# Six-axis heavy-payload robot arm

## Who needs it
- System integrators who order from our catalogue and build cells for foundries, car plants and heavy machinery.
- They lift castings, axles and body frames that now need a crane and two people.

## Goals
- Carries 640 kg, with the load's centre up to 300 mm ahead of the tool face.
- Reaches 2,800 mm from the base axis to the wrist centre.
- May stand stretched out with the full load, under power, without time limit.
- Repeats a position within 0.1 mm.

| Movement | Range | Speed |
|---|---|---|
| Base turn | ±185° | 90°/s |
| Shoulder (0 = level, minus = up) | −130° to +20° | 80°/s |
| Elbow (0 = straight) | −100° to +165° | 75°/s |
| Forearm roll | ±350° | 90°/s |
| Wrist bend | ±120° | 90°/s |
| Tool turn | ±350° | 130°/s |

## Safety
- On power loss every axis holds the full load, even if oil has leaked out.
- A runaway base turn at full load and speed is stopped mechanically. The arm is repaired on site.

## Site
- Hall at 5 to 40 °C, with dust and water jets: IP65.
- At most 2,500 kg, for the usual forklift.
- Stands within 1.2 × 1.2 m, connectors included, on a foundation plate with M24 threads.
- Tool face to ISO 9409-1-200, with twelve M16 threads.
- 400 V supply from a separate cabinet.
- All oil can be changed without dismantling the arm.

## Making it
- 400 a year.
- Works cost below €45,000 without the cabinet.
- We machine and assemble heavy equipment. There is no budget for permanent moulds or forging dies, and two fitters with a crane build each arm.

---

## What 640 kg asks of each joint

The load weighs 640 × 9.81 = 6,280 N. Its centre lies 340 + 300 = 640 mm ahead of the wrist centre, so the payload alone asks 6,280 × 0.64 = 4,020 N m of the wrist. At the elbow it asks 6,280 × 1.67 = 10,500 N m, and at the shoulder 6,280 × 2.92 = 18,300 N m. With the arm's own weight I estimate 4,170, 13,100 and 30,600 N m. Since the arm may stand like this without limit, these count against rated torque, not peak torque.

The reach is split into 500 mm from base axis to shoulder, 1,250 mm of link, and a forearm 1,030 mm long and 205 mm above the elbow: 500 + 1,250 + √(1,030² + 205²) = 2,800 mm.

## Choosing the layout

| Question | Chosen | Alternative | Why it loses |
|---|---|---|---|
| Upper arm | two beams, one each side of the forearm | one beam | It would lie about 300 mm beside the load and be twisted by 6,280 × 0.3 = 1,900 N m |
| Elbow drive | motor and reducer at the elbow | parallelogram rods | They fold flat within 180°, and the elbow turns 265° |
| Shoulder relief | gas-loaded oil cylinder | counterweight | 16,800 N m at 0.8 m needs 2,140 kg |
| | | no relief | 30,600 N m is twice what the reducer is rated for |
| Roll and bend motors | at the forearm's tail | at the wrist | Moving two 19.4 kg motors 1.4 m forward adds 530 N m; the elbow has 400 to spare |
| Links | hollow sand castings | welded plate | Drums, ducts and curved walls would each cost welding hours that the price doesn't allow |

## Six drives from two motors

The price aim holds me to two motor sizes: 48 N m for the three main axes, 22 N m for the wrist.

| Axis | Static load, N m | Rated / peak, N m | Ratio |
|---|---|---|---|
| A1, base | none | 9,000 / 22,000 | 7 × 41 |
| A2, shoulder | 13,800 after relief; about 14,200 with the link raised by 30° and the forearm level | 15,000 / 30,000 | 1.2 × 309 |
| A3, elbow | 13,100 | 13,500 / 24,000 | 385 |
| A4, A5 | 4,170 | 4,800 / 10,000 | 3.52 × 79 |
| A6, tool | off-centre load only | 2,500 / 6,200 | 171 |

A2 sets the main motor's speed: 80°/s is 13.3 rpm, times 371 is 4,950 rpm, and the motor runs to 5,000. Its torque is 48 × 371 × 0.845 = 15,000 N m after gear losses. A6 bears a load up to 2,500 / 6,280 = 0.4 m off its axis.

Cycloidal reducers suit the repeatability and shock loads, and their main bearings also carry the joints. The A2 motor sits 55 mm below its axis on a spur pair. The A3 motor sits 36 mm off axis, over its reducer's input.

## Two beams without a fight

The cable-side beam is screwed to both reducers. The other rides on cross roller bearings, 270 mm in bore at the shoulder and 252 mm at the elbow. Two stiff beams on two axes would force each other out of line, so the second is centred at the shoulder only. At the elbow its recess has play, and shims there and at the welded brace fill the measured gaps.

## Relieving the shoulder

The cylinder pulls on a pin 205 mm from the shoulder axis. With the link level it gives about 84 kN at 0.2 m, or 16,800 N m. Oil acts on the rod side: π/4 × (80² − 32²) = 4,220 mm². I size it for warm gas at 55 °C, estimated at 343 bar, or 145 kN.

The barrel is stock tube, 100 mm outside and 80 mm in bore. Its hoop stress is 34.3 × (100² + 80²) / (100² − 80²) = 156 MPa, against a yield of 355.

The brake must not rely on this oil. It holds 90 × 371 = 33,400 N m, more than the full 30,600. But only 2,800 are left to stop a moving arm. At 80°/s the payload alone brings ½ × 640 × 2.92² × 1.4² = 5.3 kJ, which takes 5,300 / 2,800 = 1.9 rad; from level, the range ends after 0.35.

## A base that turns more than once round

The base turns through 370°, so a fixed stop would block its range. A finger on the reducer instead pushes a sliding dog onto a crush tube, 2° past either end. The tube folds at about 210 kN over 70 mm and takes 14.7 kJ.

I estimate 4.3 kJ in the moving arm. The motor's rotor, 11.5 kg and 122 mm across, adds ½ × 0.0214 × 451² = 2.2 kJ. The payload adds ½ × 640 × 2.8² × 1.57² = 6.2 kJ with its centre at the wrist centre, or 9.3 kJ when held 300 mm ahead of the tool face. The totals are 12.7 and 15.8 kJ, so the tube covers only the first. Only the tube and its plate are then replaced.

## Cables through the joints

Eight leads rise through an 80 mm bore on A1. If the straight 646 mm of riser took all the twist, it would see 185 / 0.646 = 286°/m; the cable is rated for 360. A loop below shares the twist. From the column a conduit slides in two holders inside the cable-side beam and ends on the forearm.

## Materials and processes at 400 a year

| Pieces | Material | Process and what it asks |
|---|---|---|
| Base, column, beams, forearm, wrist castings | ductile iron | sand cast on cores, then milled; 1.5° draft, 4 mm of stock on machined faces |
| Shoulder gear case, stop bracket | ductile iron | sand cast, milled |
| Wrist gear case, side cover, resolver box | aluminium A356 | sand cast, milled |
| Barrel, cap, manifold, rear eye | S355 | turned or milled, welded; bores finished afterwards |
| Piston, gland | ductile iron | turned |
| Spur gears | 16MnCr5; A1 wheel 42CrMo4 | hobbed; 16MnCr5 case-hardened, 42CrMo4 tempered |
| Wrist shafts, tool flange, stop dog | 42CrMo4 | turned or milled |
| Brace | S355 | sawn tube and laser-cut plates, welded |
| Shims, gasket | stainless 304, EPDM | cut from sheet |

Reducers, motors, support bearings, mitre gears, accumulators, seals and plugs are bought.

## Building and servicing it

The column lies on its back while the A1 reducer and the base go on. Once it stands, the A2 reducer, cable-side beam and forearm follow. Then the gaps are measured, the shims picked, and the brace and second beam fitted. The wrist is built on a bench and goes into the forearm's nose as one unit. The counterbalance goes in with its tail raised by 10°, swings down and is pinned. Each oil room has a filler and a drain.

## Check against the brief

| Target | Verdict |
|---|---|
| 640 kg at 2,800 mm, standing without limit | to be checked at 20 °C, with the links weighed and the reducers' ratings confirmed: by estimate the elbow has only 3% in reserve. Missed at 5 °C: the gas gives about 7% less, so the shoulder has next to nothing stretched out, and is about 1% short with the link raised by 30° and the forearm level |
| Ranges and speeds | met axis by axis, with stops beyond the ranges of the three main axes; roll and bend at full speed together ask 4,230 rpm of the A5 motor, 30 above its rating, so its maker must allow this or the controller must slow the pair to 89°/s |
| Repeatability 0.1 mm | to be tested |
| Holding on power loss | missed at the shoulder, to be tested at the other axes: without the cylinder A2's brake holds 33,400 against 30,600 N m, too little to stop a moving arm in time, and its reducer then bears 2% more than its peak of 30,000 |
| Runaway base turn | missed with the load 300 mm ahead: 14.7 against 15.8 kJ; enough with its centre at the wrist, and only with the drive torque off |
| IP65 | to be tested |
| 5 to 40 °C | missed by the shoulder at 5 °C. At 40 °C shown only for the motor cables, which bear 41 A where the main motors draw 36; the heat of motors and reducers under full load is to be tested |
| 2,500 kg | met by estimate as drawn: 2,200 kg, to be weighed; the changes below may add 300 at most |
| 1.2 × 1.2 m | met: 950 × 1,001 mm with connectors |
| M24 plate, tool face, 400 V | met: ten M24 bolts; twelve M16 on a 200 mm circle; 400 V motors |
| Oil change in place | to be tested; the shoulder gear case's drain is hard to reach behind the motor's flange, and needs a pipe to lead it clear if a key can't get there |
| €45,000 | not costed; two motor sizes, cored castings and stock tube serve it, but the sum, with the changes below, is due before release |
| No permanent moulds or forging dies; two fitters with a crane | met for the castings, all poured in sand; not shown for assembly, whose lifts and hours must be planned and timed on a first arm |

One weak spot stays open: the elbow has almost no torque in reserve. If the weighed arm asks more than 13,500 N m, it needs a stronger reducer; the motor gives 48 × 385 × 0.845 = 15,600.

## Shoulder and base stop aren't safe yet

They need four changes. None is in the model that follows, and all four hold up its release:
- A2 needs a brake strong enough to stop the full load without the cylinder, and a reducer whose peak bears that stop; both add weight and cost.
- The crush tubes need a thicker wall, worked out for 15.8 kJ plus the work of a motor that still drives; finger, dog and bracket must bear the higher force.
- In the cold the shoulder has no torque in reserve, and the relief valve opens at 350 bar, only 7 above the highest working pressure. Larger accumulators, their volume and their room between barrel and column still to be worked out, must allow a higher charge and yet keep the top pressure below the point where the valve closes again.
- The cylinder's three welds carry the load in fatigue and rest on calculation. The rear eye's seam keeps an unfused face at its root. Ultrasound and a proof test at 1.5 times the top pressure must back them. Cap and rear eye must be milled from one block, without that seam; the barrel's two seams need a fatigue test.

design.py (build123d, millimetres) builds the pieces and their assembly, and ends with product, the parts list, where each made piece names the folder of its shop programs. Its other words: bodies: what moves as one, the first standing still; joins: how the copies of a body hold; joints: a tree, each at 0 in the pose drawn; stops: copies that meet at the end of a range; loops: pins that close a linkage; couples: gears, screws, belts and cables; followers: pushed along until they touch; cables: drawn only; order: each copy with the way it comes from, and how far; show: about six seconds of the product at work; stands: false if it is held, hung or bolted down; mounted: what a wall, door or bench holds; pushed: stays until it is moved on; part_of: the larger machine; yearly: how many are made in a year; spec: the ratings, loads, sizes and flows of such a product; drives: what moves each axis; tools: tool points with their payload; unit: two parts of one bought reducer or screw. Part 1 of 6:

FILE: design.py
"""Six-axis heavy-payload arm with a double link: 640 kg at 2,800 mm."""

import math
from bisect import bisect
from functools import cache
from itertools import accumulate
from typing import NamedTuple

from build123d import *


# ---------------------------------------------------------------- axes

SHOULDER_X, SHOULDER_Z = 500, 880
LINK = 1250
ELBOW_OFFSET, FOREARM = 205, 1030
HAND = 340
POSE = {"A1": 41, "A2": -116, "A3": 89, "A4": 0, "A5": 0, "A6": 0}
LIMITS = {"A1": (-185, 185), "A2": (-130, 20), "A3": (-100, 165), "A4": (-350, 350), "A5": (-120, 120), "A6": (-350, 350)}

# ---------------------------------------------------------------- fits and standards

DRAFT = math.tan(math.radians(1.5))
STOCK = 4  # machining allowance on castings
SLIP = 0.06  # comes off the diameter of every pilot and running shaft
PRESS, HEAVY_PRESS = 0.04, 0.07  # go on the diameter of a pressed shaft, up to and over 50: twice the H7 of its bore
SEAT = 0.012  # interference on the diameter at every seat of a bearing or a keyed hub (k5)
LEAD = 1  # lead-in chamfer
KNOB_DOME = 12  # height of the rounding on cast lugs
BACKLASH = 0.12  # comes off each tooth
# ISO 261, ISO 273 and ISO 4762: pitch, tap drill, clearance hole, head, key, counterbore
METRIC = {3: (0.5, 2.5, 3.4, 5.5, 2.5, 6.5), 4: (0.7, 3.3, 4.5, 7, 3, 8), 5: (0.8, 4.2, 5.5, 8.5, 4, 10), 6: (1, 5, 6.6, 10, 5, 11),
          8: (1.25, 6.8, 9, 13, 6, 15), 10: (1.5, 8.5, 11, 16, 8, 18), 12: (1.75, 10.2, 13.5, 18, 10, 20),
          16: (2, 14, 17.5, 24, 14, 26), 20: (2.5, 17.5, 22, 30, 17, 33), 24: (3, 21, 26, 36, 19, 48)}
# DIN 6885 (the low form on the 35 and 55 tubes) by shaft diameter: key width, key height, depth in the shaft, depth in the hub
KEYS = {20: (6, 6, 3.5, 2.8), 25: (8, 7, 4, 3.3), 35: (10, 6, 3.7, 2.4), 55: (16, 7, 4.7, 2.4)}
SEAL_DEPTH, SEAL_WIDTH = 2.4, 4  # grooves on pilots and pistons, for O-rings of 3 mm cord: 20% squeeze, 74% fill
FACE_CORD, FACE_GROOVE = 2, (2.5, 1.55)  # O-rings between flat faces, and their grooves' width and depth: 22% squeeze, 81% fill
SET_SCREW_L = 6
OIL_HOLE_DEPTH = 50
OIL_PORT, OIL_PORT_SEAT = (10, 1, 8), 16  # thread, pitch and length of the small oil plugs and of the oil pipes' studs; their spot face
DOWEL, DOWEL_SUNK = (6, 20), 11  # ISO 2338 m6, pressed this deep into a link
DOWEL_SLOT = (9, 6.04, 10)  # it clocks a reducer by a radial slot, and leaves the centring to the pilot: length, width, depth
DRILL_POINT = 1 / math.tan(math.radians(70))
WAYS = {"+X": (1, 0, 0), "-X": (-1, 0, 0), "+Y": (0, 1, 0), "-Y": (0, -1, 0), "+Z": (0, 0, 1), "-Z": (0, 0, -1)}


def facing(way, x=0, y=0, z=0):
    """The plane through a point that looks along an axis."""
    return Plane((x, y, z), (0, 1, 0) if "X" in way else (1, 0, 0), WAYS[way])


def polar(radius, angle):
    return radius * math.cos(math.radians(angle)), radius * math.sin(math.radians(angle))


def radial(axis, radius, angle, along=0):
    """The plane that looks outward from a round body."""
    way = axis.x_dir * math.cos(math.radians(angle)) + axis.y_dir * math.sin(math.radians(angle))
    return Plane(axis.origin + axis.z_dir * along + way * radius, axis.z_dir, way)


def ring(radius, count, start=0):
    return [polar(radius, start + 360 * k / count) for k in range(count)]


def groups(radius, middles, count, step):
    return [polar(radius, middle + step * (k - (count - 1) / 2)) for middle in middles for k in range(count)]


def grid(width, height, *more):
    return [(u * width / 2, v * height / 2, *more) for u, v in ((1, 1), (-1, 1), (-1, -1), (1, -1))]


class Bolts(NamedTuple):
    """A screwed joint. The face looks toward the heads, which bear `grip` above it; the threads lie below it."""
    face: Plane
    spots: list
    size: int
    grip: float
    length: float
    fine: float = 0  # pitch, if it isn't the coarse one

    @property
    def pitch(self):
        return self.fine or METRIC[self.size][0]

    @property
    def core(self):
        return self.size - self.fine if self.fine else METRIC[self.size][1]

    @property
    def thread(self):
        return self.length - self.grip + 2 * self.pitch

    @property
    def drilled(self):
        return self.thread + 2 * self.pitch

    def on(self, plane):
        return self._replace(face=Plane(plane.location * self.face.location))

    def places(self, height=0):
        return [self.face.location * Pos(u, v, height) for u, v in self.spots]


class Seat(NamedTuple):
    """A machined round: a bore `depth` under the face, or with no depth a faced ring down to `inner`."""
    face: Plane
    d: float
    depth: float = 0
    inner: float = 0
    over: float = STOCK + 2


# ---------------------------------------------------------------- motors and reducers

class Motor(NamedTuple):
    side: float
    length: float
    pilot: float
    shaft: float
    shaft_length: float
    seal: float  # bore of the O-ring in its flange
    bolts: Bolts
    plugs: tuple  # threads of the power and the resolver socket
    flange: tuple  # thickness, and radius of its ears
    step: float  # by which the end cap is cut back at the corners
    iron: tuple  # diameters of the rotor and the stator


# IEC 60072 flanges FF215 and FF165, with shaft ends to order
MAIN_MOTOR = Motor(190, 335, 180, 25, 62, 183, Bolts(Plane.XY, ring(107.5, 4, 45), 12, 16, 35), (40, 17), (36, 26), 14, (122, 178))
WRIST_MOTOR = Motor(155, 235, 130, 20, 40, 135, Bolts(Plane.XY, ring(82.5, 4, 45), 10, 14, 30), (23, 17), (14, 26), 6, (84, 130))
MOTOR_SPIGOT, MOTOR_CAP, MOTOR_COVER = 3.5, 0.66, 0.88  # the end cap and its cover begin at these shares of the length
PLUGS = {40: ("Main motor plug", 1.5, 70), 23: ("Motor plug", 1, 42), 17: ("Resolver plug", 1, 42)}  # by thread: piece, pitch, length


class Reducer(NamedTuple):
    """A cycloidal unit about Z, its case flange standing on z = 0. Outlines are (radius, z)."""
    name: str
    ratio: int
    kg: tuple  # case, carrier, input, one main bearing
    case: list
    carrier: list
    input: list
    race: tuple  # main bearings: pitch radius, section, z of the two rows, z of the lip seal
    case_bolts: Bolts
    output_bolts: Bolts
    dowels: tuple  # where the case and the carrier are pinned to their links
    gauge: tuple = ()  # mastering cartridge: radius, angle and z of its seat on the case, and the reach of its pin to the carrier's notch

    @property
    def seal(self):
        shaft = 2 * max(corner[0] for corner in self.carrier if corner[0] < self.race[0] + 6)
        return shaft, shaft + 12, 8


FIT = SLIP / 2
A4_STUB, A4_STUB_BORE = 55, 37  # the A4 wheel is pressed and keyed on it; 4.3 of wall stay under the key
# built to order, to the sizes of the joints; their ratios, their ratings and everything inside the cases are estimates
REDUCERS = {
    "A1": Reducer("hollow cycloidal reducer, flange 568, 9000 Nm, i 41", 41, (92, 98, 7, 5.7),
                  [(205.5, -20), (231, -20), (232 - FIT, -19), (232 - FIT, 0), (284, 0), (284, 105), (243, 105), (243, 133), (238, 136), (238, 156), (205.5, 156)],
                  [(65, -14), (205, -14), (205, 160), (130 - FIT, 160), (130 - FIT, 167), (129, 168), (40, 168), (40, 160), (45, 160), (45, 131), (46, 130), (70, 130), (70, 110), (65, 110)],
                  [(50, -42), (55 - FIT, -42), (55 - FIT, -34), (85, -34), (85, -15), (65 - FIT, -15), (65 - FIT, 110.2), (69.8, 110.2), (69.8, 129.8), (50, 129.8)],
                  (205, 24, 8, 116, 148), Bolts(Plane.XY, ring(267, 18), 16, 105, 130), Bolts(facing("+Z", z=160), ring(170, 24), 20, 40, 70),
                  (polar(267, 10), polar(170, 7.5)), (252, 230, 76, 47)),
    "A2": Reducer("cycloidal reducer, flange 464, 15000 Nm, i 309", 309, (43.5, 106, 3, 3.8),
                  [(30, -110), (174, -110), (182, -102), (182, -22), (188 - FIT, -18), (188 - FIT, 0), (232, 0), (232, 25, 4), (188, 25), (188, 72, 3), (165.5, 72), (165.5, -98), (30, -98)],
                  [(30, -96), (165, -96), (165, 85), (110 - FIT, 85), (110 - FIT, 90), (109, 91), (0, 91), (0, 0), (30, 0)],
                  [(0, -0.2), (30 - FIT, -0.2), (30 - FIT, -112), (24, -118), (24, -180), (13.5, -180), (12.5, -179), (12.5, -115), (0, -115)],
                  (165, 22, -69, 48, 65), Bolts(Plane.XY, ring(207, 32), 16, 25, 50), Bolts(facing("+Z", z=85), ring(136, 30), 16, 38, 60),
                  (polar(207, 5.625), polar(119, 6)), (232, 129.375, 12.5, 67)),
    # its discs are 36 wider than those of a stock unit with this flange
    "A3": Reducer("cycloidal reducer with offset input, flange 396, 13500 Nm at a mean 5 rpm, peak 24000 Nm, i 385", 385, (29, 86, 1.8, 2.2),
                  [(0, -110), (144, -110), (154, -100), (154, -22), (160 - FIT, -18), (160 - FIT, 0), (198, 0), (198, 25, 4), (162, 25), (162, 82), (146.5, 82), (146.5, -40), (138.5, -48), (138.5, -98), (0, -98)],
                  [(0, -96), (138, -96), (138, -47), (146, -39), (146, 86), (105 - FIT, 86), (105 - FIT, 91), (104, 92), (0, 92)],
                  [(0, -96.2), (34, -96.2), (34, -97.8), (30 - FIT, -97.8), (30 - FIT, -112), (22, -120), (22, -267), (13.5, -267), (12.5, -266), (12.5, -209), (0, -209)],
                  (142, 18, -84, 60, 75), Bolts(Plane.XY, ring(178, 28), 16, 25, 50), Bolts(facing("+Z", z=86), ring(124, 32), 12, 36, 55),
                  (polar(178, 19.3), polar(138, 5.625)), (198, 186.4, 12.5, 52)),
    "A4": Reducer("hollow cycloidal reducer, flange 320, 4800 Nm, i 79", 79, (17, 28, 1.5, 1.1),
                  [(30, -25), (129, -25), (130 - FIT, -24), (130 - FIT, 0), (160, 0), (160, 25, 3), (133, 25), (133, 70), (131, 72), (131, 122, 7), (119.5, 122), (119.5, -3), (30, -3)],
                  [(30, -2), (119, -2), (119, 110), (70 - FIT, 110), (70 - FIT, 113), (69, 113.9), (29, 113.9), (29, 90), (30, 90)],
                  [(A4_STUB_BORE / 2, 89.8), (30 - FIT, 89.8), (30 - FIT, -28), ((A4_STUB + HEAVY_PRESS) / 2, -28), ((A4_STUB + HEAVY_PRESS) / 2, -46, -1), (A4_STUB_BORE / 2, -46)],
                  (119, 14, 10, 70, 102), Bolts(Plane.XY, groups(144, (45, 135, 225, 315), 8, 9), 12, 25, 45), Bolts(facing("+Z", z=110), ring(105, 32, 5.625), 12, 20, 35),
                  (polar(144, 0), polar(88, 0)), (133, 0, 48, 14)),
    "A5": Reducer("cycloidal reducer, flange 304, 4800 Nm, i 79", 79, (13, 22.5, 0.9, 0.9),
                  [(104.5, -83), (116, -83), (116, -22), (120 - FIT, -18), (120 - FIT, 0), (152, 0), (152, 25, 2), (126, 25), (120, 30, 8), (0, 30), (0, 20), (104.5, 20)],
                  [(18, 18), (104, 18), (104, -87), (114, -87), (114, -102), (52 - FIT, -102), (52 - FIT, -106), (51, -107), (18, -107)],
                  [(0, 19.8), (18 - FIT, 19.8), (18 - FIT, -107.2), (22, -107.2), (22, -109), (17.5 + SEAT / 2, -109), (17.5 + SEAT / 2, -133), (16.5, -134), (0, -134)],
                  (104, 14, -59, 9, -72), Bolts(Plane.XY, groups(140, (0, 180), 16, 10), 10, 16, 30), Bolts(facing("-Z", z=-102), groups(100, (82, 278), 7, 12), 12, 18, 35),
                  (polar(140, 180), polar(100, 0)), (80, 180, 30, 12)),
    "A6": Reducer("cycloidal reducer, flange 272, 2500 Nm, i 171", 171, (5.4, 12, 0.28, 0.45),
                  [(13, -18), (107, -18), (108 - FIT, -17), (108 - FIT, 0), (136, 0), (136, 14, 3), (114, 14), (114, 33), (100.5, 33), (100.5, -12), (13, -12)],
                  [(13, -11), (100, -11), (100, 36), (100 - FIT, 36), (100 - FIT, 49), (99, 50), (0, 50), (0, 30), (13, 30)],
                  [(0, 29.8), (13 - FIT, 29.8), (13 - FIT, -25), (10 + SEAT / 2, -25), (10 + SEAT / 2, -48), (9, -49), (0, -49)],
                  (100, 10, -3, 15, 27), Bolts(Plane.XY, groups(124, (45, 135, 225, 315), 6, 8.5), 10, 14, 30), Bolts(facing("+Z", z=50), groups(80, (30, 90, 150, 210, 270, 330), 3, 15), 10, 29, 45),
                  (polar(122, 100), polar(80, 0))),
}
A3_INPUT_OFFSET = 36  # toward the forearm's axis
A1_SUMP = (430, 127, 142)  # a groove between A1's lower main bearing and its lip seal leads the oil to the drain: diameter, from, to
A2_RIM_PAD = (234, 44, 20)  # flat for the rating plate on the rim of A2's flange: reach, length, width
PILOT_SEALS, PILOT_SEAL_Z = {"A1": 464, "A4": 260, "A6": 216}, -8  # pilots that carry an O-ring
# O-rings in their faces, and their bores
CASE_SEALS = {"A4": [(facing("-Z", z=-25), 245)]}
CARRIER_SEALS = {"A4": [(facing("+Z", z=110), 150)], "A5": [(facing("-Z", z=-102), 150)]}
GAUGE_BODY = [(6, -10), (6, 0), (10, 0), (10, 8), (12, 8), (12, 22, 3), (0, 22)]
GAUGE_PIN, GAUGE_NOTCH = 5, 1.5
ZERO_MARK = (2, 3, 8)  # A6 is zeroed by a line mark on its case and one on the tool flange: width, depth, length

# ---------------------------------------------------------------- base

BASE_TOP, BASE_PLATE, BASE_RELIEF = 365, 32, 6
FOOT_X, FOOT_Y = 475, 485
FOOT_CORNER = [(425, 170, 30), (FOOT_X, 215, 20), (FOOT_X, 322, 30), (292, FOOT_Y, 30), (245, FOOT_Y, 20), (198, 432, 30)]
FOOT_PAD = [(FOOT_X - 6, 222, 16), (FOOT_X - 6, 319, 24), (290, FOOT_Y - 6, 24), (248, FOOT_Y - 6, 16), (205, 400, 16), (385, 200, 16)]
BASE_SKIN = [(0, 20), (424, 20), (420, 36), (283, 98, 190), (254, BASE_TOP - 3, 10), (236, BASE_TOP - 3), (234, BASE_TOP + STOCK), (0, BASE_TOP + STOCK)]
BASE_ROOM = [(0, -50), (372, -50), (376, BASE_RELIEF), (372, 39, 5), (268, 87, 200), (242, 322, 25), (127, 322), (124, 410), (0, 410)]
BASE_SEATS = [Seat(facing("+Z", z=BASE_TOP), 474, inner=240), Seat(facing("+Z", z=BASE_TOP), 260, 10)]
ANCHOR_ROW = [(425, 300), (350, 370), (270, 442)]
ANCHORS = Bolts(Plane.XY, [(u * x, v * y) for u, v in grid(2, 2) for k, (x, y) in enumerate(ANCHOR_ROW) if k != 1 or u != v], 24, BASE_PLATE - 2, 70)
ANCHOR_WASHER = (44, 25, 4)
LOCATING_HOLES, LOCATING_D = [ANCHOR_ROW[1], (-ANCHOR_ROW[1][0], -ANCHOR_ROW[1][1])], 30
FOOT_NOTCH = (130, 70, 12)  # under each locating hole, for the pin's collar and a pry bar: length, width, depth
FOOT_NOTCHES = [Plane(Vector(spot) + Vector(spot).normalized() * (FOOT_NOTCH[0] - FOOT_NOTCH[1]) / 2, Vector(spot), WAYS["-Z"]) for spot in LOCATING_HOLES]
FORK_BOSS_Y, FORK_BOSS_END, FORK_BOSS_TOP = 160, 450, 84
FORK_TAPS = [Bolts(facing(way, side * FORK_BOSS_END, 0, 56), [(-FORK_BOSS_Y, 0), (FORK_BOSS_Y, 0)], 16, 0, 24) for way, side in (("+X", 1), ("-X", -1))]
PANEL = facing("+Y", 0, 405, 215)  # the connector box stands on this face behind the base
PANEL_W, PANEL_H, PANEL_WINDOW = 436, 230, (170, 150)
PANEL_DEPTH, PANEL_WALL, PANEL_ROOF, PANEL_PASSAGE = 350, 14, 297, 220  # of the housing behind the face
PANEL_TOP = facing("+Z", 0, 335, 334)  # seat of the A1 stop
BOX_W, BOX_H, BOX_DEPTH, BOX_SHEET, BOX_FLANGE = 360, 174, 80, 2, 26
GASKET, GASKET_FITTED = 2, 1.6  # under the box
BOX_BOLTS = Bolts(PANEL, [*grid(BOX_W + 30, 110), *grid(300, BOX_H + 30), *grid(100, BOX_H + 30)], 6, GASKET_FITTED + BOX_SHEET, 12)
MOTOR_INLETS, DATA_INLET, EARTH_STUD = [(0, -54), (0, -2)], (-45, 52), (50, 52)  # one inlet for A1 to A3, one for the wrist
INLET_CUTOUT, INLET_HOLES = (112, 35), grid(130, 32)  # size 24B heavy-duty connector
CABLE_TUBE = (90, 80, 262)  # outside, bore, length
STOP_BLOCK = [(254, -68, 5), (295, -68, 5), (302, -24, 40), (302, 24, 40), (295, 68, 5), (254, 68, 5)]
STOP_BLOCK_BOLTS = Bolts(Plane.XY, groups(293, (-8.5, 8.5), 2, 5), 10, 72, 90)
# A1's trailing stop: the block on the reducer pushes a dog along a T-slot onto a crush tube, 2 degrees past each end of the range.
STOP_TRAVEL, CRUSH_TUBE, CRUSH_Z = 88, (50, 42, 100), 90
STOP_FLOOR, STOP_LIP, STOP_H, STOP_W = 28, (46, 64), 122, 140
DOG_L, DOG_W, DOG_FOOT, DOG_PLAY = 60, 50, (110, 70), 0.5
DOG_SIDE = [(DOG_FOOT[0] / 2, STOP_FLOOR + SLIP, 2), (DOG_FOOT[0] / 2, 55, 3), (DOG_L / 2, 55, 9), (DOG_L / 2, 116, 1), (15, 118, 9), (15, 152, 3)]
STOP_L = 2 * (STOP_TRAVEL + CRUSH_TUBE[2]) + DOG_L
STOP_SLOT = (DOG_W + 2 * DOG_PLAY, DOG_FOOT[1] + 4 * DOG_PLAY)  # its mouth and its undercut
# The bracket is waisted between its four posts, which are braced toward the middle
STOP_PARTING, STOP_CHANNEL, STOP_POSTS = 10, 42, (310, 74, 50)  # width of the cast channel; room between the posts along and across, and length of their braces
STOP_SIDE = [(STOP_L / 2 + STOCK + 1, 72, 3), (100, 72, 30), (70, 56, 30)]
STOP_BOLTS = Bolts(Plane.XY, [(x, 0) for x in (-190, -120, -50, 50, 120, 190)], 16, 11, 35)
STOP_DOWEL, STOP_DOWELS = (20, 50), ring(155, 2)  # they take the blow in shear
STOP_DOWEL_HOLE = 20.2  # in the bracket, which drops over them
STOP_PLATE = (80, STOP_W, 40)
STOP_ENDS = [Plane((side * STOP_L / 2, 0, CRUSH_Z), (0, 0, 1), (side, 0, 0)) for side in (-1, 1)]
STOP_PLATE_BOLTS = Bolts(Plane.XY, [(z - CRUSH_Z, y) for z in (66, 102) for y in (-54, 54)], 16, STOP_PLATE[2], 70)

# ---------------------------------------------------------------- column

COLUMN_Z = 525
A1_FACE = facing("-Z", z=COLUMN_Z)
A2_FACE = facing("-Y", SHOULDER_X, -75, SHOULDER_Z)
A2_AXIS = facing("+Y", SHOULDER_X, 0, SHOULDER_Z)
A3_FACE = facing("-Y", y=-80)  # in the forearm
MAIN_MODULE, MAIN_PINION, MAIN_FACE, A1_WHEEL, A2_WHEEL, A2_WHEEL_Z = 2.5, 20, 28, 140, 24, (19, 44)
A1_CENTRES, A2_CENTRES = (MAIN_MODULE * (MAIN_PINION + teeth) / 2 for teeth in (A1_WHEEL, A2_WHEEL))
DECK, DECK_UNDER, WELL_TOP, WELL_R = 620, 596, 966, 180
A1_MOTOR = facing("+Z", -A1_CENTRES, 0, DECK)
COLUMN_WALL, COLUMN_DRAIN = 15, 110
# x, y from, y to, z from, z to, radius below, radius above
COLUMN_TRUNK = [(-528, -225, 30, 842, 890, 14, 14), (-495, -232, 70, 775, 926, 30, 24), (-420, -234, 150, 690, 936, 100, 24), (-320, -234, 200, 596, 940, 150, 24),
                (-200, -234, 218, 560, 942, 130, 24), (-80, -230, 218, 548, 942, 90, 24), (50, -212, 200, 545, 936, 60, 30), (170, -158, 156, 545, 926, 50, 45),
                (280, -92, 118, 560, 915, 30, 45), (400, -66, 104, 600, 880, 25, 40)]
# The chin runs from the foot to the front buffers' face in one sweep: an apron with a thin edge, hollow flanks up to the trunk and the drum, and a round-ended nose.
# x and z of the edge, slope, half width, depth of the belly, its bevel, height of the edge and of the flanks' corner, y from, y to, height
COLUMN_CHIN = [(120, 540, 0, 214, 8, 14, 8, 40, -180, 170, 130), (215, 548, 0, 192, 12, 20, 8, 34, -128, 138, 170), (320, 570, 6, 182, 22, 34, 8, 30, -78, 108, 160),
               (420, 596, 15, 173, 28, 42, 8, 26, -70, 102, 100), (505, 616, 24, 167, 29, 36, 11, 24, -72, 104, 70), (560, 628, 31, 167, 30, 12, 22, 28, -72, 104, 64),
               (604, 638, 37, 168, 31, 1, 30, 34, -72, 104, 64), (612.5, 644, 37, 163, 27, 1, 28, 32, -72, 104, 64)]
CHIN_COVE = [(560, 650), (607, 641), (592, 672, 18), (642, 704), (600, 720)]  # blends the nose into the drum
COLUMN_FOOT = [(0, COLUMN_Z - STOCK - 7), (285, COLUMN_Z - STOCK + 1), (285, 562, 8), (252, 580, 50), (205, 660), (0, 660)]
COLUMN_DRUM = [(0, -75 - STOCK), (225, -75 - STOCK), (228, 0), (226, 60, 300), (215, 120 + 3 + STOCK), (80, 120 + 3 + STOCK, 8), (74, 280 + STOCK), (0, 280 + STOCK)]
COLUMN_DRUM_ROOM = [(0, -130), (182, -130), (184, -60), (190, -50), (200, -30), (206, 0), (204, 40), (176, 94, 10), (42, 94, 10), (35, 330), (0, 330)]
# x, z of the floor, half width and height of its low sides, y from, y to, z of the roof
COLUMN_CHIN_ROOM = [(190, 566, 130, 12, -100, 100, 700), (290, 566, 122, 14, -68, 94, 750), (400, 580, 112, 16, -54, 88, 700), (490, 600, 104, 14, -56, 88, 680), (566, 618, 100, 14, -56, 88, 680)]
COLUMN_FOOT_WALL = [(0, 500), (306, 500), (306, 574, 10), (250, 576, 10), (250, 602, 10), (228, 625), (0, 625)]  # stays round the gear chamber and over the screws
COLUMN_TAB = [(-120, -252), (-292, -240, 14), (-312, -196, 14), (-236, -120)]
TAB_BOSS, TAB_RIB = (362, 218, 28), [(250, 546), (356, 546), (356, 554), (250, 565)]  # its radius from A1, angle and diameter; the rib that leads to it
PIVOT_X, PIVOT_Z, BALANCER_Y, PIVOT_FACE_Y = -462, 868, -312, -276.5
PIVOT_FACE = Plane((PIVOT_X, PIVOT_FACE_Y, PIVOT_Z), (0, 0, 1), (0, -1, 0))
PIN_D, PIN_DEPTH, PIN_FLOOR, PIN_CAP_D = 60, 120, 38, 136
RACE_D = PIN_D - 0.01  # both pins are h5 raceways
# The pivot pin has no step. It is pressed two diameters deep into a T7 bore, and a screw through it holds it on the bore's floor
PIVOT_BOLT = Bolts(facing("+Z", z=-PIN_DEPTH), [(0, 0)], 12, 80, 100)
BUFFER_D, BUFFER_H, BUFFER_Y = 50, 44, 136
BUFFER_SEATS = [(607, 640, 53), (254, 1000, 38)]  # x, z and tilt of the faces that stop A2
BUFFER_BAR = (38, 58, 168)  # depth, width and half length of the rear one's bar
BUFFER_FACES = [Plane((x, 0, z), (0, 1, 0), Vector(0, 0, 1).rotate(Axis.Y, tilt)) for x, z, tilt in BUFFER_SEATS]
BUFFER_RIB = [(140, 920), (190, 916), (250, 972), (224, 992)]
BUFFER_STUDS = Bolts(Plane.XY, [(-BUFFER_Y, 0), (BUFFER_Y, 0)], 10, 0, 14)
FILLER_SINK = 6  # the drums' filler plugs lie in countersinks
COLUMN_PLUGS = [radial(A2_AXIS, 222, -26, 12), radial(A2_AXIS, 297, 90, 12)]  # filler and drain of the A2 reducer
A1_DRAIN_ANGLE = 110  # the spur gears' chamber drains through the column's foot, and the reducer through its own case below
A1_FILLER, A1_DRAIN, A1_OIL_WAYS = facing("+Z", 20 - A1_CENTRES, -112, DECK), radial(Plane.XY, 285, A1_DRAIN_ANGLE, 548), (26, 58)
COLUMN_EARTH = Bolts(facing("-Y", -124, -226, 592), [(0, 0)], 8, 0, 10)  # earthing point for a dress pack
RDC_FACE = facing("+Y", -150, 226, 810)  # seat of the resolver box
RDC_SIZE, RDC_WINDOW = (196, 146, 64), (0, 42, 116, 26)
RDC_BOLTS = Bolts(Plane.XY, [(72, 42), (-72, 42), (45, -30), (-45, -30)], 6, 6, 16)
# the conduit's port on the cable side, in a flared rim that looks forward and down
CONDUIT_PORT, PORT_HOLE = Plane((213, -150, 658), z_dir=(0.52, -0.84, -0.12)), (208, 668, 112, 116)  # x, z, width and height of the cored hole
PORT_RIM = [(0, -56), (150, -56), (82, 22, 16), (44, -18), (0, -18)]
# A stand on the deck holds the harness clamp on A1, high under the column's roof. Its web leans forward, past the A1 motor's plugs
STAND_SHEET, STAND_BEND, STAND_H, STAND_WEB_Y = 4, 4, 160, -40  # thickness, inner radius, height, and the web's face toward the harness
STAND_ENDS, STAND_LEAN = (22, 54), (20, 120)  # width of its foot and of its shelf; the heights between which the web leans
HARNESS_R, HARNESS_CLAMP_Z, HARNESS_BOLTS = 24, (18, 38), Bolts(Plane.XY, [(-88, -18), (-88, 18)], 6, STAND_SHEET, 12)
STAND_TOP, HARNESS_CLAMP_BOLTS = Plane((0, 0, STAND_H), (0, 1, 0), (0, 0, 1)), HARNESS_BOLTS._replace(grip=8, length=25)


class Support(NamedTuple):
    """A cross roller bearing that carries the motor-side beam, standing on z = 0."""
    bore: float
    split: float
    outside: float
    width: float
    y: float
    pilot: float
    outer_bolts: Bolts
    inner_bolts: Bolts


SUPPORT_SPIGOT, SUPPORT_RECESS = 3, 4
# The motor-side beam is located at A2 only. At A3 its recess has play, and there and at the brace shims are picked to the measured gaps
LINK_SHIM, LINK_PLAY = 1, 0.8
SUPPORTS = {"A2": Support(270, 350, 424, 46, 120, 370, Bolts(Plane.XY, ring(200, 16, 11.25), 8, 27, 40), Bolts(facing("+Z", z=46), ring(151, 12), 10, 34, 50)),
            "A3": Support(252, 312, 364, 38, 94, 326, Bolts(Plane.XY, ring(173, 16, 11.25), 6, 20, 30), Bolts(facing("+Z", z=38), ring(139, 12), 10, 34, 50))}
A2_SUPPORT = A2_AXIS.offset(SUPPORTS["A2"].y)
GEAR_CASE_FACE, GEAR_CASE_H = A2_AXIS.offset(280), 80
GEAR_CASE_BOLTS = Bolts(Plane.XY, [polar(58, a) for a in (20, 160, 240, 300)], 10, 44, 60)
# The gear case is a stem under a square plate, on which the motor is rolled forward
A2_MOTOR_ROLL, GEAR_CASE_PLATE, GEAR_CASE_PARTING = 16, 16, 68
GEAR_CASE_STEM = [(76, 22, 20), (30, 104, 16), (-30, 104, 16), (-76, 22, 20), (-44, -68, 16), (44, -68, 16)]
GEAR_CASE_ROOM = [(38, -37, 35), (31, 89, 31), (-31, 89, 31), (-38, -37, 35)]
GEAR_CASE_FLOOR, GEAR_CASE_SPIGOT = 15, (82, 20)
GEAR_CASE_PLUGS, GEAR_CASE_OIL_WAY = [facing("-Y", 0, -67.4, 48), facing("+Y", 0, 103.4, 48)], 40  # filler and drain
COLUMN_SEATS = {
    "-Z": [Seat(A1_FACE, 612, inner=440, over=12), Seat(A1_FACE, 464, 22)],
    "+Z": [Seat(A1_MOTOR, 256, inner=160, over=12), Seat(A1_MOTOR, MAIN_MOTOR.pilot, 30)],
    "-Y": [Seat(A2_FACE, 472, inner=350, over=64), Seat(A2_FACE, 376, 25), Seat(PIVOT_FACE, 130), Seat(PIVOT_FACE, RACE_D - HEAVY_PRESS, PIN_DEPTH)],
    "+Y": [Seat(A2_SUPPORT.offset(SUPPORT_SPIGOT), 440, inner=250), Seat(A2_SUPPORT, 440, inner=SUPPORTS["A2"].pilot - SLIP), Seat(GEAR_CASE_FACE, 160), Seat(GEAR_CASE_FACE, GEAR_CASE_SPIGOT[0], GEAR_CASE_SPIGOT[1] + 1)]}
TUBE_SEAL_SEATS = [Seat(facing("-Z", z=DECK + 12), 136, over=12), Seat(facing("-Z", z=DECK), 110, over=12)]  # cut from below
A2_CABLE_HOLE, A2_CABLE_WALL = (-74, -74, 36), 26  # in the drum's end wall

# ---------------------------------------------------------------- link beams


class Beam(NamedTuple):
    """One of the two link beams, A2 at the origin and A3 on X. Heights count outward from the middle of the link."""
    view: Plane
    sign: int  # the side of the link, in y
    parting: float
    hubs: tuple  # radius at A2 and at A3
    pockets: tuple
    faces: tuple  # machined hub faces
    bolts: tuple
    hub_rows: list  # at A2 and A3: inner edge, knee, outer edge, crown, outer edge at the tip
    rows: list  # x, half width, inner edge, knee, half width and edge of the outer face, its crown


BEAMS = {
    "cable": Beam(facing("-Y"), -1, 262, (184, 170), (158, 146), (160, 166),
                  (REDUCERS["A2"].output_bolts.on(facing("-Y", 0, A2_FACE.origin.Y)), REDUCERS["A3"].output_bolts.on(facing("-Y", LINK, A3_FACE.origin.Y))),
                  [(168, 274, 300, 36, 274.5), (192, 274, 304, 16, 276)],
                  [(90, 176, 170, 288, 158, 338, 40), (180, 163, 186, 302, 146, 372, 32), (280, 150, 208, 312, 134, 390, 26), (420, 140, 228, 318, 116, 398, 26),
                   (600, 136, 242, 320, 103, 401, 26), (750, 131, 247, 318, 96, 400, 24), (890, 124, 244, 312, 91, 393, 18), (1000, 122, 230, 302, 94, 376, 14),
                   (1080, 132, 208, 292, 109, 357, 14), (1160, 156, 196, 282, 138, 332, 16)]),
    "motor": Beam(facing("+Y"), 1, 254, (196, 172), (177, 154), tuple(s.y + s.width - SUPPORT_RECESS for s in SUPPORTS.values()),
                  tuple(s.inner_bolts.on(facing("+Y", x, s.y)) for x, s in zip((0, LINK), SUPPORTS.values())),
                  [(172, 266, 296, 30, 268), (156, 265, 278, 10, 267)],
                  [(90, 186, 186, 282, 160, 338, 36), (180, 168, 210, 304, 140, 376, 28), (280, 150, 232, 316, 126, 392, 24), (420, 140, 241, 318, 112, 398, 24),
                   (600, 136, 241, 314, 102, 392, 24), (750, 131, 235, 300, 95, 368, 20), (890, 124, 216, 280, 90, 334, 14), (1000, 122, 194, 268, 92, 308, 12),
                   (1080, 131, 176, 265, 106, 296, 10), (1160, 156, 163, 265, 138, 287, 10)])}
BEAM_WALL, SPOT_FACE = 13, 2
HUB_PILOTS = (220, 210)
ROD_PIN_Z, FORK_R, FORK_GAP, FORK_FACE_Y, FORK_BACK = 205, 80, (277, 347), -388, 243
FORK_OUTLINE = [(330, 60, 10), (330, 126, 10), (-80, 318, FORK_R - 6), (-86, 134, FORK_R - 8), (60, 128, 20), (110, 60, 10)]
FORK_FACE = facing("-Y", 0, FORK_FACE_Y, ROD_PIN_Z)
KEEPER_SIZE, KEEPER_TILT = (136, 70, 6), -17
KEEPER_BOLTS = Bolts(Plane.XY, ring(52, 2), 8, KEEPER_SIZE[2], 20)
PIN_BOLTS = Bolts(Plane.XY, ring(17, 2), 8, KEEPER_SIZE[2], 16)
# dress-pack bosses on the outer face: x, z, top, length, slant
BEAM_BOSSES = [(841, 37, 416, 62, 20), (841, -37, 416, 62, -20), (747, 38, 421, 42, 20), (747, -38, 421, 42, -20), (677, 38, 422, 42, -20), (677, -38, 422, 42, 20),
               (598, 0, 426, 42, 0), (462, 38, 421, 62, -20), (462, -38, 421, 62, 20)]
BEAM_PANELS = [(1003, 377, 112), (290, 398, 130)]  # sunk pads: x, floor, length
PLATE_PAD = (78, 50, 80, 16)  # for a rating plate, in the lower pocket: x, width, length, height over the floor
BEAM_TAPS = [Bolts(facing("-Y", x, -top, z), [(0, 0)], 10 if length > 50 else 8, 0, 9) for x, z, top, length, _ in BEAM_BOSSES]
# behind each sunk pad a holder guides the conduit
HOLDER_BOLTS, HOLDER_SUNK, HOLDER_H = Bolts(Plane.XY, ring(16, 2, 90), 6, 15, 25), 6, 42
HOLDER_FACES = [facing("-Y", x, HOLDER_SUNK + HOLDER_BOLTS.grip - floor) for x, floor, _ in BEAM_PANELS]
BRACE_X, BRACE_Y, BRACE_TUBE, BRACE_PLATE, BRACE_VENT = 408, 165, (60, 50, 4), (104, 62, 10), 4
BRACE_BOLTS = Bolts(Plane.XY, grid(84, 38), 8, BRACE_PLATE[2], 25)
# the brace's bosses blend into the inner faces: height of each face, then height over it and spread
BRACE_ROOTS, BRACE_BLEND = {"cable": 222, "motor": 236}, [(-16, 3), (-9, 5), (-3, 10), (4, 20)]
BRACE_HALF = BRACE_Y - LINK_SHIM - BRACE_PLATE[2]
# At each hub a saddle on the inner face curves round the axis and rises to a stop horn at each end.
# Its rows: angle from the link, radius, half width, share of the horns' height, and how far its foot spreads inward and outward
SADDLES = [[(-32.5, 260, 17, 0.93, 36, 1), (-31, 260, 20, 1, 36, 1), (-24.5, 262, 20, 1, 34, 5), (-19, 268, 15, 0.74, 26, 10), (-13, 277, 11, 0.44, 18, 14), (-6, 281, 11, 0.38, 16, 16),
            (0, 282, 14, 0.62, 18, 16), (4.5, 281, 19, 0.98, 22, 16), (10, 280, 19, 1, 24, 16), (11.5, 280, 16, 0.93, 24, 16)],
           [(-29, 226, 15, 0.92, 24, 1), (-27.5, 226, 18, 1, 24, 1), (-21, 228, 18, 1, 22, 5), (-16, 235, 13, 0.72, 16, 8), (-10, 241, 9, 0.48, 12, 10), (-4, 242, 9, 0.44, 12, 12),
            (0, 238, 12, 0.66, 14, 12), (4, 231, 17, 0.98, 18, 12), (10, 229, 17, 1, 20, 12), (11.5, 229, 14, 0.92, 20, 12)]]
HORN_TIPS, HORN_ROOTS = (112, 131), {"cable": (200, 218), "motor": (222, 186)}  # heights, at A2 and at A3
SADDLE_BOSSES, SADDLE_BOSS_D = [(240, -30, 164), (1040, -10, 154)], 38  # in the saddles' hollows: x, z, height
HUB_LUGS = (-120, -88)  # fixture lugs, by their angle from the link's axis
BEAM_GAUGE = Bolts(facing("-Y", LINK, 220), [polar(189, HUB_LUGS[1])], 12, 0, 10, 1.5)

# ---------------------------------------------------------------- forearm

A3_AXIS = facing("+Y")
A3_SUPPORT = A3_AXIS.offset(SUPPORTS["A3"].y)
A3_MOTOR = A3_AXIS.offset(160)
TAIL_X, NOSE_X, FOREARM_WALL = -250, 670, 13
TAIL_FACE, A4_FACE = facing("-X", TAIL_X, 0, ELBOW_OFFSET), facing("+X", NOSE_X, 0, ELBOW_OFFSET)
A4_AXIS = facing("+X", 0, 0, ELBOW_OFFSET)
WRIST_MODULE, WRIST_PINION, WRIST_WHEEL, WRIST_FACE = 2, 21, 74, 18
WRIST_CENTRES = WRIST_MODULE * (WRIST_PINION + WRIST_WHEEL) / 2
TAIL_ANGLES = {"A4": 18, "A5": 162}  # of the two connecting shafts, about the A4 axis
TAIL_MOTORS = {axis: facing("-X", TAIL_X, y, ELBOW_OFFSET + z) for axis, angle in TAIL_ANGLES.items() for y, z in [polar(WRIST_CENTRES, angle)]}
FOREARM_TUBE = [(TAIL_X - 12, -173, 173, 150, 319, 14, 18), (-150, -170, 170, 140, 326, 24, 58), (0, -166, 166, 108, 342, 70, 112), (180, -164, 164, 56, 356, 135, 146),
                (360, -166, 166, 38, 368, 158, 158), (520, -168, 168, 36, 374, 162, 162)]
FOREARM_NOSE = [(0, 500), (160, 500), (165.5, 518), (163, 530), (161, NOSE_X + 10), (0, NOSE_X + 10)]
FOREARM_DRUM = [(0, -80 - STOCK), (198, -80 - STOCK), (201, 0), (199, 40, 250), (185, 94 + SUPPORT_SPIGOT + STOCK), (0, 94 + SUPPORT_SPIGOT + STOCK)]
FOREARM_DRUM_ROOM = [(0, -200), (153, -200), (156, -64), (162, -54), (172, -34), (180, 0), (178, 36), (152, 72, 10), (86, 72, 6), (82, 220), (0, 220)]
FOREARM_WEB = [(0, -120), (0, 200), (-215, 200), (-215, 156), (-170, 116, 40), (-172, -60)]  # behind the drum
# In front, the drum flows into the tube. Rows: x and z of the throat, slope, half width, crown, depth at which its flanks begin to flare, and their half width and depth in the tube
FOREARM_THROAT = [(168, -96, 62, 62, 4, 30, 76, 56), (194, -47, 74, 65, 4, 32, 82, 60), (206, -18, 60, 67, 4, 44, 96, 80), (231, 11, 40, 68, 4, 58, 116, 120),
                  (263, 30, 20, 66, 4, 30, 118, 78), (300, 37, 5, 58, 5, 20, 110, 54), (360, 39, 1, 46, 7, 20, 100, 46), (420, 43, 1, 40, 7, 20, 96, 46)]
FOREARM_THROAT_ROOM = [(150, -20), (190, -12, 10), (226, 44, 90), (330, 58), (330, 110), (150, 110)]
FOREARM_DISH = [(124, 0, 232), (126.5, 3, 252), (133, 10, 270), (148, 26, 296), (182, 64, 348)]  # each side is dished for the beams' hubs and horns: y, and x and radius of its circle
FOREARM_LUG, FOREARM_LUG_TIPS = (60, [(190, 60), (330, 80), (290, 176), (140, 150)], [(198, 69), (250, 84), (238, 124), (186, 110)]), (188, -166)  # height and outline of its root, outline of its tip
# on the motor side a second lug meets the beam's rear horn 4 degrees past A3's negative limit
FOREARM_BACK_LUG = (-116, [polar(*corner) for corner in ((206, 42), (292, 46), (288, 66), (204, 65.4))], -168, [polar(*corner) for corner in ((216, 51), (266, 52), (266, 64.6), (214, 63.8))])
FOREARM_TOP_PADS = [(-85, 348), (315, 382)]  # x, top
FOREARM_SIDE_PADS = [facing("-Y", 358, -172, 150), facing("-Y", 262, -180, 182)]  # for a dress pack, and for the conduit clamp
FOREARM_SCOOPS = [facing("-Y", 452, -52, ELBOW_OFFSET + way * 146) for way in (1, -1)]  # seats for lifting eyes
FOREARM_GAUGE = Bolts(facing("-Y", 140, -174, 196), [(0, 0)], 12, 0, 10, 1.5)
SLEEVE_D, SLEEVE_R, SLEEVE_CLIPS = 26, 296, (68, 128)  # the cable sleeve arches round A3; angles of its clips
CLIP_BOLT = Bolts(Plane.XY, [(0, 0)], 6, 2, 12)
CLIP_FACES = [Plane((x, -180, z), (-x, 0, -z), (0, -1, 0)) for x, z in (polar(SLEEVE_R + 22, angle) for angle in SLEEVE_CLIPS)]
CLAMP_FOOT, CLAMP_BOLTS = (86, 50), Bolts(Plane.XY, ring(34, 2), 8, 8, 20)
GROMMET_FACE, GROMMET_D, GROMMET_DEPTH = FOREARM_SIDE_PADS[1], 40, 64  # the cables of A3 and A6 enter under the clamp's foot
FOREARM_TAPS = [*[Bolts(facing("+Z", x, 0, top), ring(34, 2, 90), 10, 0, 12) for x, top in FOREARM_TOP_PADS], Bolts(FOREARM_SIDE_PADS[0], ring(16, 2), 8, 0, 9),
                CLAMP_BOLTS.on(FOREARM_SIDE_PADS[1]), FOREARM_GAUGE, *[CLIP_BOLT.on(face) for face in CLIP_FACES]]
# drain and filler of the A3 reducer; then, sunk in the nose, those of the wrist's gear case and of the A4 reducer
A3_PLUG_Y, WRIST_PLUG_X, A4_PLUG_X = -16, 610, 652
FOREARM_PLUGS = [radial(A3_AXIS, 222, 90, A3_PLUG_Y), radial(A3_AXIS, 194, 150, A3_PLUG_Y), *[radial(A4_AXIS, 156, angle, x) for x in (WRIST_PLUG_X, A4_PLUG_X) for angle in (270, 90)]]
FOREARM_SEATS = {
    "-Y": [Seat(A3_FACE, 404, inner=300, over=50), Seat(A3_FACE, 320, 25)],
    "+Y": [Seat(A3_SUPPORT.offset(SUPPORT_SPIGOT), 380, inner=250, over=32), Seat(A3_SUPPORT, 392, inner=SUPPORTS["A3"].pilot - SLIP, over=35),
           Seat(A3_MOTOR, 260, inner=150), Seat(A3_MOTOR, MAIN_MOTOR.pilot, 6)],
    "+X": [Seat(A4_FACE, 330, inner=240, over=10), Seat(A4_FACE, 260, 40)],
    "-X": [Seat(face, WRIST_MOTOR.pilot, 6) for face in TAIL_MOTORS.values()]}
A3_CABLE_HOLES, A3_CABLE_WALL = [(-111, -12, 25), (-110, 18, 12)], 10  # for the motor's power and resolver cable
# a flange on the forearm's boss sets the motor over the reducer's input; its foot turns inside the beam's eye
ELBOW_FLANGE_H, ELBOW_FLANGE_FOOT, ELBOW_FLANGE_BORE = 33, 18, 60
ELBOW_RECESS = MOTOR_SPIGOT + 0.05
ELBOW_FLANGE_SPIGOT = MAIN_MOTOR.pilot - 0.2  # its play lets a mandrel in the reducer's input set the flange
ELBOW_FLANGE_TOP = facing("+Z", 0, -A3_INPUT_OFFSET, ELBOW_FLANGE_H)
# O-rings: one under the motor's spigot, inside the flange's own screws, and one toward the forearm
ELBOW_SEALS = [(ELBOW_FLANGE_TOP.offset(-ELBOW_RECESS), 82), (facing("-Z"), MAIN_MOTOR.seal)]
ELBOW_FOOT_OUTLINE = grid(MAIN_MOTOR.side + 2, MAIN_MOTOR.side + 2, 32)

ELBOW_FLANGE_OUTLINE = [(x, y - A3_INPUT_OFFSET * (y < 0), r) for x, y, r in ELBOW_FOOT_OUTLINE]
ELBOW_MOTOR_BOLTS = MAIN_MOTOR.bolts._replace(length=30)

# ---------------------------------------------------------------- wrist, about the point where A4, A5 and A6 meet

NECK_X = NOSE_X + REDUCERS["A4"].output_bolts.face.origin.Z - FOREARM
NECK_FACE, NECK_SIDE, NECK_FLANGE = facing("-X", NECK_X), facing("-Y", y=-62), facing("+Y", y=90)
NECK_ROWS = [(NECK_X + 16, -92, 92, -92, 92, 88, 88), (-185, -84, 84, -77, 77, 68, 68), (-130, -78, 78, -63, 63, 42, 42), (-70, -77, 77, -60.5, 60.5, 30, 30), (0, -77, 77, -60, 60, 22, 22)]
NECK_WALL, NECK_ROOT_R, NECK_BARREL_R, NECK_FLANGE_R = 10, 118, 81, 115
NECK_PLUGS = [facing("+Z", -105, 0, 84), facing("-Z", -105, 0, -84)]
CARTRIDGE_D, CARTRIDGE_FLANGE, CARTRIDGE_SUNK = 100, (140, 15), 20
CARTRIDGE_FACE, CARTRIDGE_BOLTS = NECK_FACE.offset(-CARTRIDGE_SUNK), Bolts(Plane.XY, ring(59, 6, 30), 8, 7, 20)
TRUNNION_D, TRUNNION_SPIGOT, TRUNNION_H, TRUNNION_SEAL = 90, (56, 16), 50, 82
TRUNNION_BOLTS = Bolts(Plane.XY, ring(36, 6, 30), 6, 43, 55)
NECK_SEATS = {"-X": [Seat(NECK_FACE, 250, inner=80, over=10), Seat(NECK_FACE, CARTRIDGE_FLANGE[0], CARTRIDGE_SUNK), Seat(CARTRIDGE_FACE, CARTRIDGE_D, 32, over=0)],
              "+Y": [Seat(NECK_FLANGE, 240, inner=80, over=10), Seat(NECK_FLANGE, 104, 42)],
              "-Y": [Seat(NECK_SIDE, 170, over=10), Seat(NECK_SIDE, TRUNNION_SPIGOT[0], 18)]}
A5_FACE, A6_FACE = facing("+Y", y=192), facing("+X", 250)
SIDE_MODULE, SIDE_TEETH, SIDE_FACE = 2.5, 36, 16  # the train under the side cover
SIDE_CENTRES = SIDE_MODULE * SIDE_TEETH
CHEEK_GAP, CHEEK_EDGE = (-68, 100), 8
# The round cheek ends in a full rim. The A5 reducer's screws go through it, and show behind it in front
CHEEK_RIM = [(0, 174), (155, 174, 3), (154, A5_FACE.origin.Y + STOCK), (0, A5_FACE.origin.Y + STOCK)]
RIM_TAPS = REDUCERS["A5"].case_bolts._replace(length=35).on(A5_FACE)
# under the rim it grows into an arm toward A6: y, its radius at every 15 degrees from the front to the top, and its radius behind
CHEEK_ROWS = [(100, 232, 235, 204, 157, 134, 128, 135, 144), (108, 240, 243, 212, 164, 141, 135, 142, 151), (124, 236, 236, 206, 158, 138, 134, 142, 151), (138, 212, 208, 182, 147, 134, 133, 142, 151),
              (152, 168, 165, 150, 135, 131, 132, 141, 151), (164, 132, 132, 132, 131, 131, 131, 141, 151), (180, 131, 131, 131, 131, 131, 131, 141, 151)]
CHEEK_HOLLOW = (14, 15)  # of its inner side: depth, and the wall round it
GEAR_FLOOR, COVER_FACE = NECK_SIDE.offset(TRUNNION_H), facing("-Y", y=-130)
CHEEK_OUTLINE = [(246, 89, 52), (-82, 89, 80), (-82, -89, 80), (246, -89, 52)]
HEAD_ROWS = [(-126, 62), (-100, 101), (-60, 127), (0, 139), (60, 128), (100, 102), (124, 62)]  # y and half height of the block behind A6
HEAD_CHAMBER = [(134, 22, 14), (206, 100, 14), (280, 100), (280, -100), (206, -100, 14), (134, -22, 14)]
CHEEK_ROOM = [(136, 22, 10), (196, 62, 14), (196, -62, 14), (136, -22, 10)]
# fillers and drains of the front mitre gears' chamber and of the side gears' pocket
HEAD_PLUGS = [facing(way, x, y, side * z) for x, y, z in ((230, 10, 139), (194, -120, 89)) for way, side in (("+Z", 1), ("-Z", -1))]
COVER_H, COVER_RIM, COVER_CROWN, COVER_POCKET = 30, 10, 40, 14
COVER_BOLTS = Bolts(Plane.XY, [*[(x, side * 73) for x in (20, 92, 164) for side in (1, -1)], (231, 36), (231, -36), (-56, 46), (-56, -46)], 8, 13, 25)
COVER_SEAL = [(234.3, 52, 53), (-62.3, 65.2, 61), (-62.3, -65.2, 61), (234.3, -52, 53)]  # way of its O-ring, between the pocket and the screws
GEAR_POCKET = [(0, 59), (2 * SIDE_CENTRES, 51)]  # x and radius of its two ends
FRONT_TRUNNION = facing("-Y", 2 * SIDE_CENTRES, NECK_SIDE.origin.Y)
IDLER_SEAT = (5, 17)  # of its bearing, above the floor
IDLER_BORE, IDLER_HUB = 41.98, (56, 20)  # N7, as the outer ring turns under the load; the hub holds a circlip
IDLER_FACE = facing("-Y", SIDE_CENTRES, GEAR_FLOOR.origin.Y)
HEAD_SEATS = {"+Y": [Seat(A5_FACE, 360, inner=200), Seat(A5_FACE, 240, 30)],
              "+X": [Seat(A6_FACE, 216, 19, over=0)],
              "-Y": [Seat(GEAR_FLOOR, 115, 13, over=0), Seat(GEAR_FLOOR.offset(-13), 110, 32, over=0), Seat(FRONT_TRUNNION.offset(TRUNNION_H), TRUNNION_D + 4, TRUNNION_H, over=0),
                     Seat(FRONT_TRUNNION, TRUNNION_SPIGOT[0], 38, over=0), Seat(IDLER_FACE, 20, 26, over=0)]}
# ISO 9409-1-200-12-M16
FLANGE_D, FLANGE_H, FLANGE_RECESS, FLANGE_DOWEL = 250, 54, (125, 12), (12, 16)
FLANGE_FACE = facing("+X", HAND - FLANGE_H)
FLANGE_TAPS = Bolts(facing("+Z", z=FLANGE_H), ring(100, 12, 15), 16, 0, 22)
FLANGE_DOWEL_AT, FLANGE_WAIST = facing("+Z", 0, 100, FLANGE_H), (234, 24, 34)
FLANGE_REDUCER = facing("+Z", z=A6_FACE.origin.X - FLANGE_FACE.origin.X)
FLANGE_BOLTS, FLANGE_MARK = REDUCERS["A6"].output_bolts.on(FLANGE_REDUCER), facing("-Z", FLANGE_D / 2 - 3)

# mitre gears: module, teeth, face width, bore, hub, distance from the apex to the hub's back and to the floor of the front recess
MITRES = {"large": (3, 30, 18, 35, 60, 83, 46), "small": (2.5, 20, 10, 20, 36, 45, 21)}
SHAFT_D, TUBE_D, TUBE_BORE = 20, 35, 23
# bore, outside, width, inner ring; the ball bearings are 2RS, and the roller bearings run in their gears' oil
BEARINGS = {"6004": (20, 42, 12, 27), "NJ204": (20, 47, 14, 29.7), "NUP2205": (25, 52, 18, 35), "6007": (35, 62, 14, 46), "61818": (90, 115, 13, 98)}
SHAFT_SEALS = {20: (20, 32, 7), 25: (25, 40, 7)}  # DIN 3760, where shafts leave the two gear cases
BORE_CLIPS, BEARING_SUNK = {42: (44.5, 1.75, 1.85), 47: (49.5, 1.75, 1.85), 52: (55, 2, 2.15), 62: (65, 2, 2.15)}, 5  # DIN 472, over the idler's bearing and those that sit in the two gear cases
WRIST_CASE_FACE = facing("-X", NOSE_X - 25, 0, ELBOW_OFFSET)  # the wrist's gear case stands on the back of the A4 reducer
WRIST_CASE_D, WRIST_CASE_H, WRIST_CASE_POCKET = 258, 143, 46
# It is a bowl over the gears, with a tower for the A6 motor and one for each connecting shaft
WRIST_CASE_PARTING, WRIST_CASE_RIM, WRIST_CASE_FLOOR = 8, 48, 160  # its rim is milled to this height, and the floor over the gears to this diameter
WRIST_CASE_SKIN = [(0, -STOCK), (132.5, -STOCK), (133, WRIST_CASE_PARTING), (132.5, 20), (96, 20, 4), (94, 58, 8), (78, 58, 4), (75, WRIST_CASE_H + STOCK), (0, WRIST_CASE_H + STOCK)]
WRIST_CASE_ROOM = [(0, -40), (82, -40), (84, 0), (82, WRIST_CASE_POCKET - STOCK), (25, WRIST_CASE_POCKET - STOCK), (25, 72), (60, 72, 10), (60, WRIST_CASE_H), (58, WRIST_CASE_H + 40), (0, WRIST_CASE_H + 40)]
WRIST_CASE_TOWERS, WRIST_CASE_PORT_W = ((33.5, 30), (18, 14.5)), 22  # radii at the foot and the top of the shafts' towers and of the motor's bosses; width of the oil ports' bosses
WRIST_CASE_PORTS = [radial(Plane.XY, WRIST_CASE_D / 2, angle, WRIST_CASE_FACE.origin.X - WRIST_PLUG_X) for angle in (90, 270)]
WRIST_CASE_OIL_WAY = 52
# Each connecting shaft runs in two NJ204, which locate it one way each. At rated torque the front one carries 2.15 of its 28.5 kN: 22,000 hours at full speed
BEARING_SPACER = (46.9, 41, 34)
GUARD, GUARD_FOOT, GUARD_FLAT, GUARD_OPEN = (32, 28, 600), (32.25, 20), 11.5, 360  # a tube keeps the cables off each shaft; its flat clears the A6 motor
WRIST_CASE_BOLTS = Bolts(Plane.XY, groups(112, (90, 270), 4, 22), 8, 18, 30)
WRIST_CASE_TAPS = WRIST_CASE_BOLTS.on(facing("-Z", z=WRIST_CASE_FACE.origin.X - NOSE_X))
WRIST_CASE_SHAFTS = [polar(WRIST_CENTRES, -angle) for angle in TAIL_ANGLES.values()]
WRIST_CASE_DOWELS = [polar(112, angle) for angle in (30, 150)]
COUPLING_D, COUPLING_L = 40, 70
TAIL_SHAFT = (TAIL_X + WRIST_MOTOR.shaft_length + 1, WRIST_CASE_FACE.origin.X - 3)  # from and to, along the forearm
A6_SHAFT = (WRIST_CASE_FACE.origin.X - WRIST_CASE_H + WRIST_MOTOR.shaft_length + 1, FOREARM - MITRES["small"][6])
TAIL_SHAFT_SEATS = (62, 62 + BEARING_SPACER[2] + BEARINGS["NJ204"][2])  # from its front end to the back of each bearing
A5_WHEEL_X, A5_WHEEL_SEAT = WRIST_CASE_FACE.origin.X - WRIST_CASE_POCKET + 3, 3 + BEARING_SUNK + BEARINGS["6007"][2]  # along the forearm, and along its tube
A5_TUBE = (A5_WHEEL_X - A5_WHEEL_SEAT, FOREARM - MITRES["large"][6] - BEARINGS["6004"][2] - 1)
CIRCLIPS = {20: (19, 1.2, 1.3), 25: (23.9, 1.2, 1.3), 35: (33, 1.5, 1.6)}  # DIN 471: groove diameter, thickness, groove width
A5_TUBE_GROOVES = (A5_WHEEL_SEAT - CIRCLIPS[TUBE_D][2], A5_WHEEL_SEAT + WRIST_FACE)
KEY_LENGTH, COUPLING_KEY = {20: 14, 25: 50, 35: 18}, 25  # form B, which bears along its whole length
KEY_FROM_END = 6
SPACER = (26, SHAFT_D, 3)

# ---------------------------------------------------------------- counterbalance, along Z from its rear pivot

# Oil on the rod's side, 4,220 mm2, against real nitrogen. At 20 C: 146 bar with the link upright, and 199 with it level, where the rod pulls 84 kN and takes 16,800 Nm off A2.
# A quick move to the front limit gives 297 bar at 20 C, 323 at 40 C, and 343 bar or 145 kN at 55 C. The relief valve opens only on overfilling or in a fire
TOP_BAR = 343
ROD_PIN_AT = Vector(SHOULDER_X, BALANCER_Y, SHOULDER_Z) + Vector(0, 0, ROD_PIN_Z).rotate(Axis.Y, POSE["A2"])
BALANCER_LINE = ROD_PIN_AT - Vector(PIVOT_X, BALANCER_Y, PIVOT_Z)
BALANCER = Plane((PIVOT_X, BALANCER_Y, PIVOT_Z), (0, 1, 0), BALANCER_LINE)
EYE_R, EYE_W, EYE_FLAT = 74, 70, 56
# Each eye holds two NK 60/25 between two sealing rings; its nipple feeds the gap between the bearings
NEEDLE_BEARING, EYE_SEAL, GREASE_GAP = (60.04, 72, 25), (60, 72, 4), 2
BARREL_D, BORE_D, BARREL_Z = 100, 80, 108
# The barrel's counterbore takes the cap's spigot and lets the hone run out. The spigot backs a weld through the whole wall
BARREL_MOUTH, CAP_SPIGOT = Seat(facing("-Z"), BORE_D + 0.5, 12, over=0), (BORE_D + 0.3, 5)
# Its front end stands in a shallow seat on the manifold, and is welded through the whole wall too. The bore runs on into the manifold, and the hone dresses the root
BARREL_SOCKET, HONED_ON = Seat(facing("-Z"), BORE_D + 5.2, 1, over=0), 14
CAP_BEVEL, HEAD_BEVEL, BORE_LEAD = (9, 30), (8.5, 45), (0.8, 60)  # for the two welds, and for the piston's seal: width across the wall, and angle from the end face
# The cap's cone and the eye's flat make the groove of the seam that bears the rod's pull. It is filled to 80 across, run out to the flat's ends and dressed flush with the eye's sides
CAP_CONE = (21, 29)  # radius at the eye, and length
CAP_H, CAP_WELL = BARREL_Z - EYE_FLAT + CAP_SPIGOT[1], (34, 19)  # the head of the piston's screw enters the well
BREATHER_Z = 88
MANIFOLD_Z, MANIFOLD_H, MANIFOLD_TOP, MANIFOLD_FOOT = 470, 50, 147, -186
BARREL_LENGTH = MANIFOLD_Z + BARREL_SOCKET.depth - BARREL_Z
MANIFOLD_SIDE = [(25, MANIFOLD_TOP, 12), (25, 90, 10), (17, 82, 10), (17, 62, 10), (63, 40, 38), (63, -40, 38), (17, -62, 10), (17, -86, 10), (25, -94, 10), (25, MANIFOLD_FOOT, 12)]
ACCUMULATOR = (138, 9)  # diameter and wall
ACCUMULATOR_PORTS = [Bolts(face, [(0, 0)], 20, 0, 16, 1.5) for face in (facing("-Z", 0, 122), facing("-Z", 0, -124), facing("+Z", 0, -154, MANIFOLD_H))]
VALVE_PORTS = [Bolts(facing(way, x, y, MANIFOLD_H / 2), [(0, 0)], size, 0, 10, 1.5) for way, x, y, size in (("+Y", 0, MANIFOLD_TOP, 14), ("-Y", 0, MANIFOLD_FOOT, 18), ("-X", -25, -139, 14))]
BREATHER_PORT = Bolts(facing("+Y", 0, BARREL_D / 2 - 9, BREATHER_Z - EYE_FLAT), [(0, 0)], 14, 0, 10, 1.5)
BREATHER_SEAT, BREATHER_WAYS, BREATHER_H = 24, [(6, BREATHER_PORT.face.origin.Y + 2), (8, 27)], 42
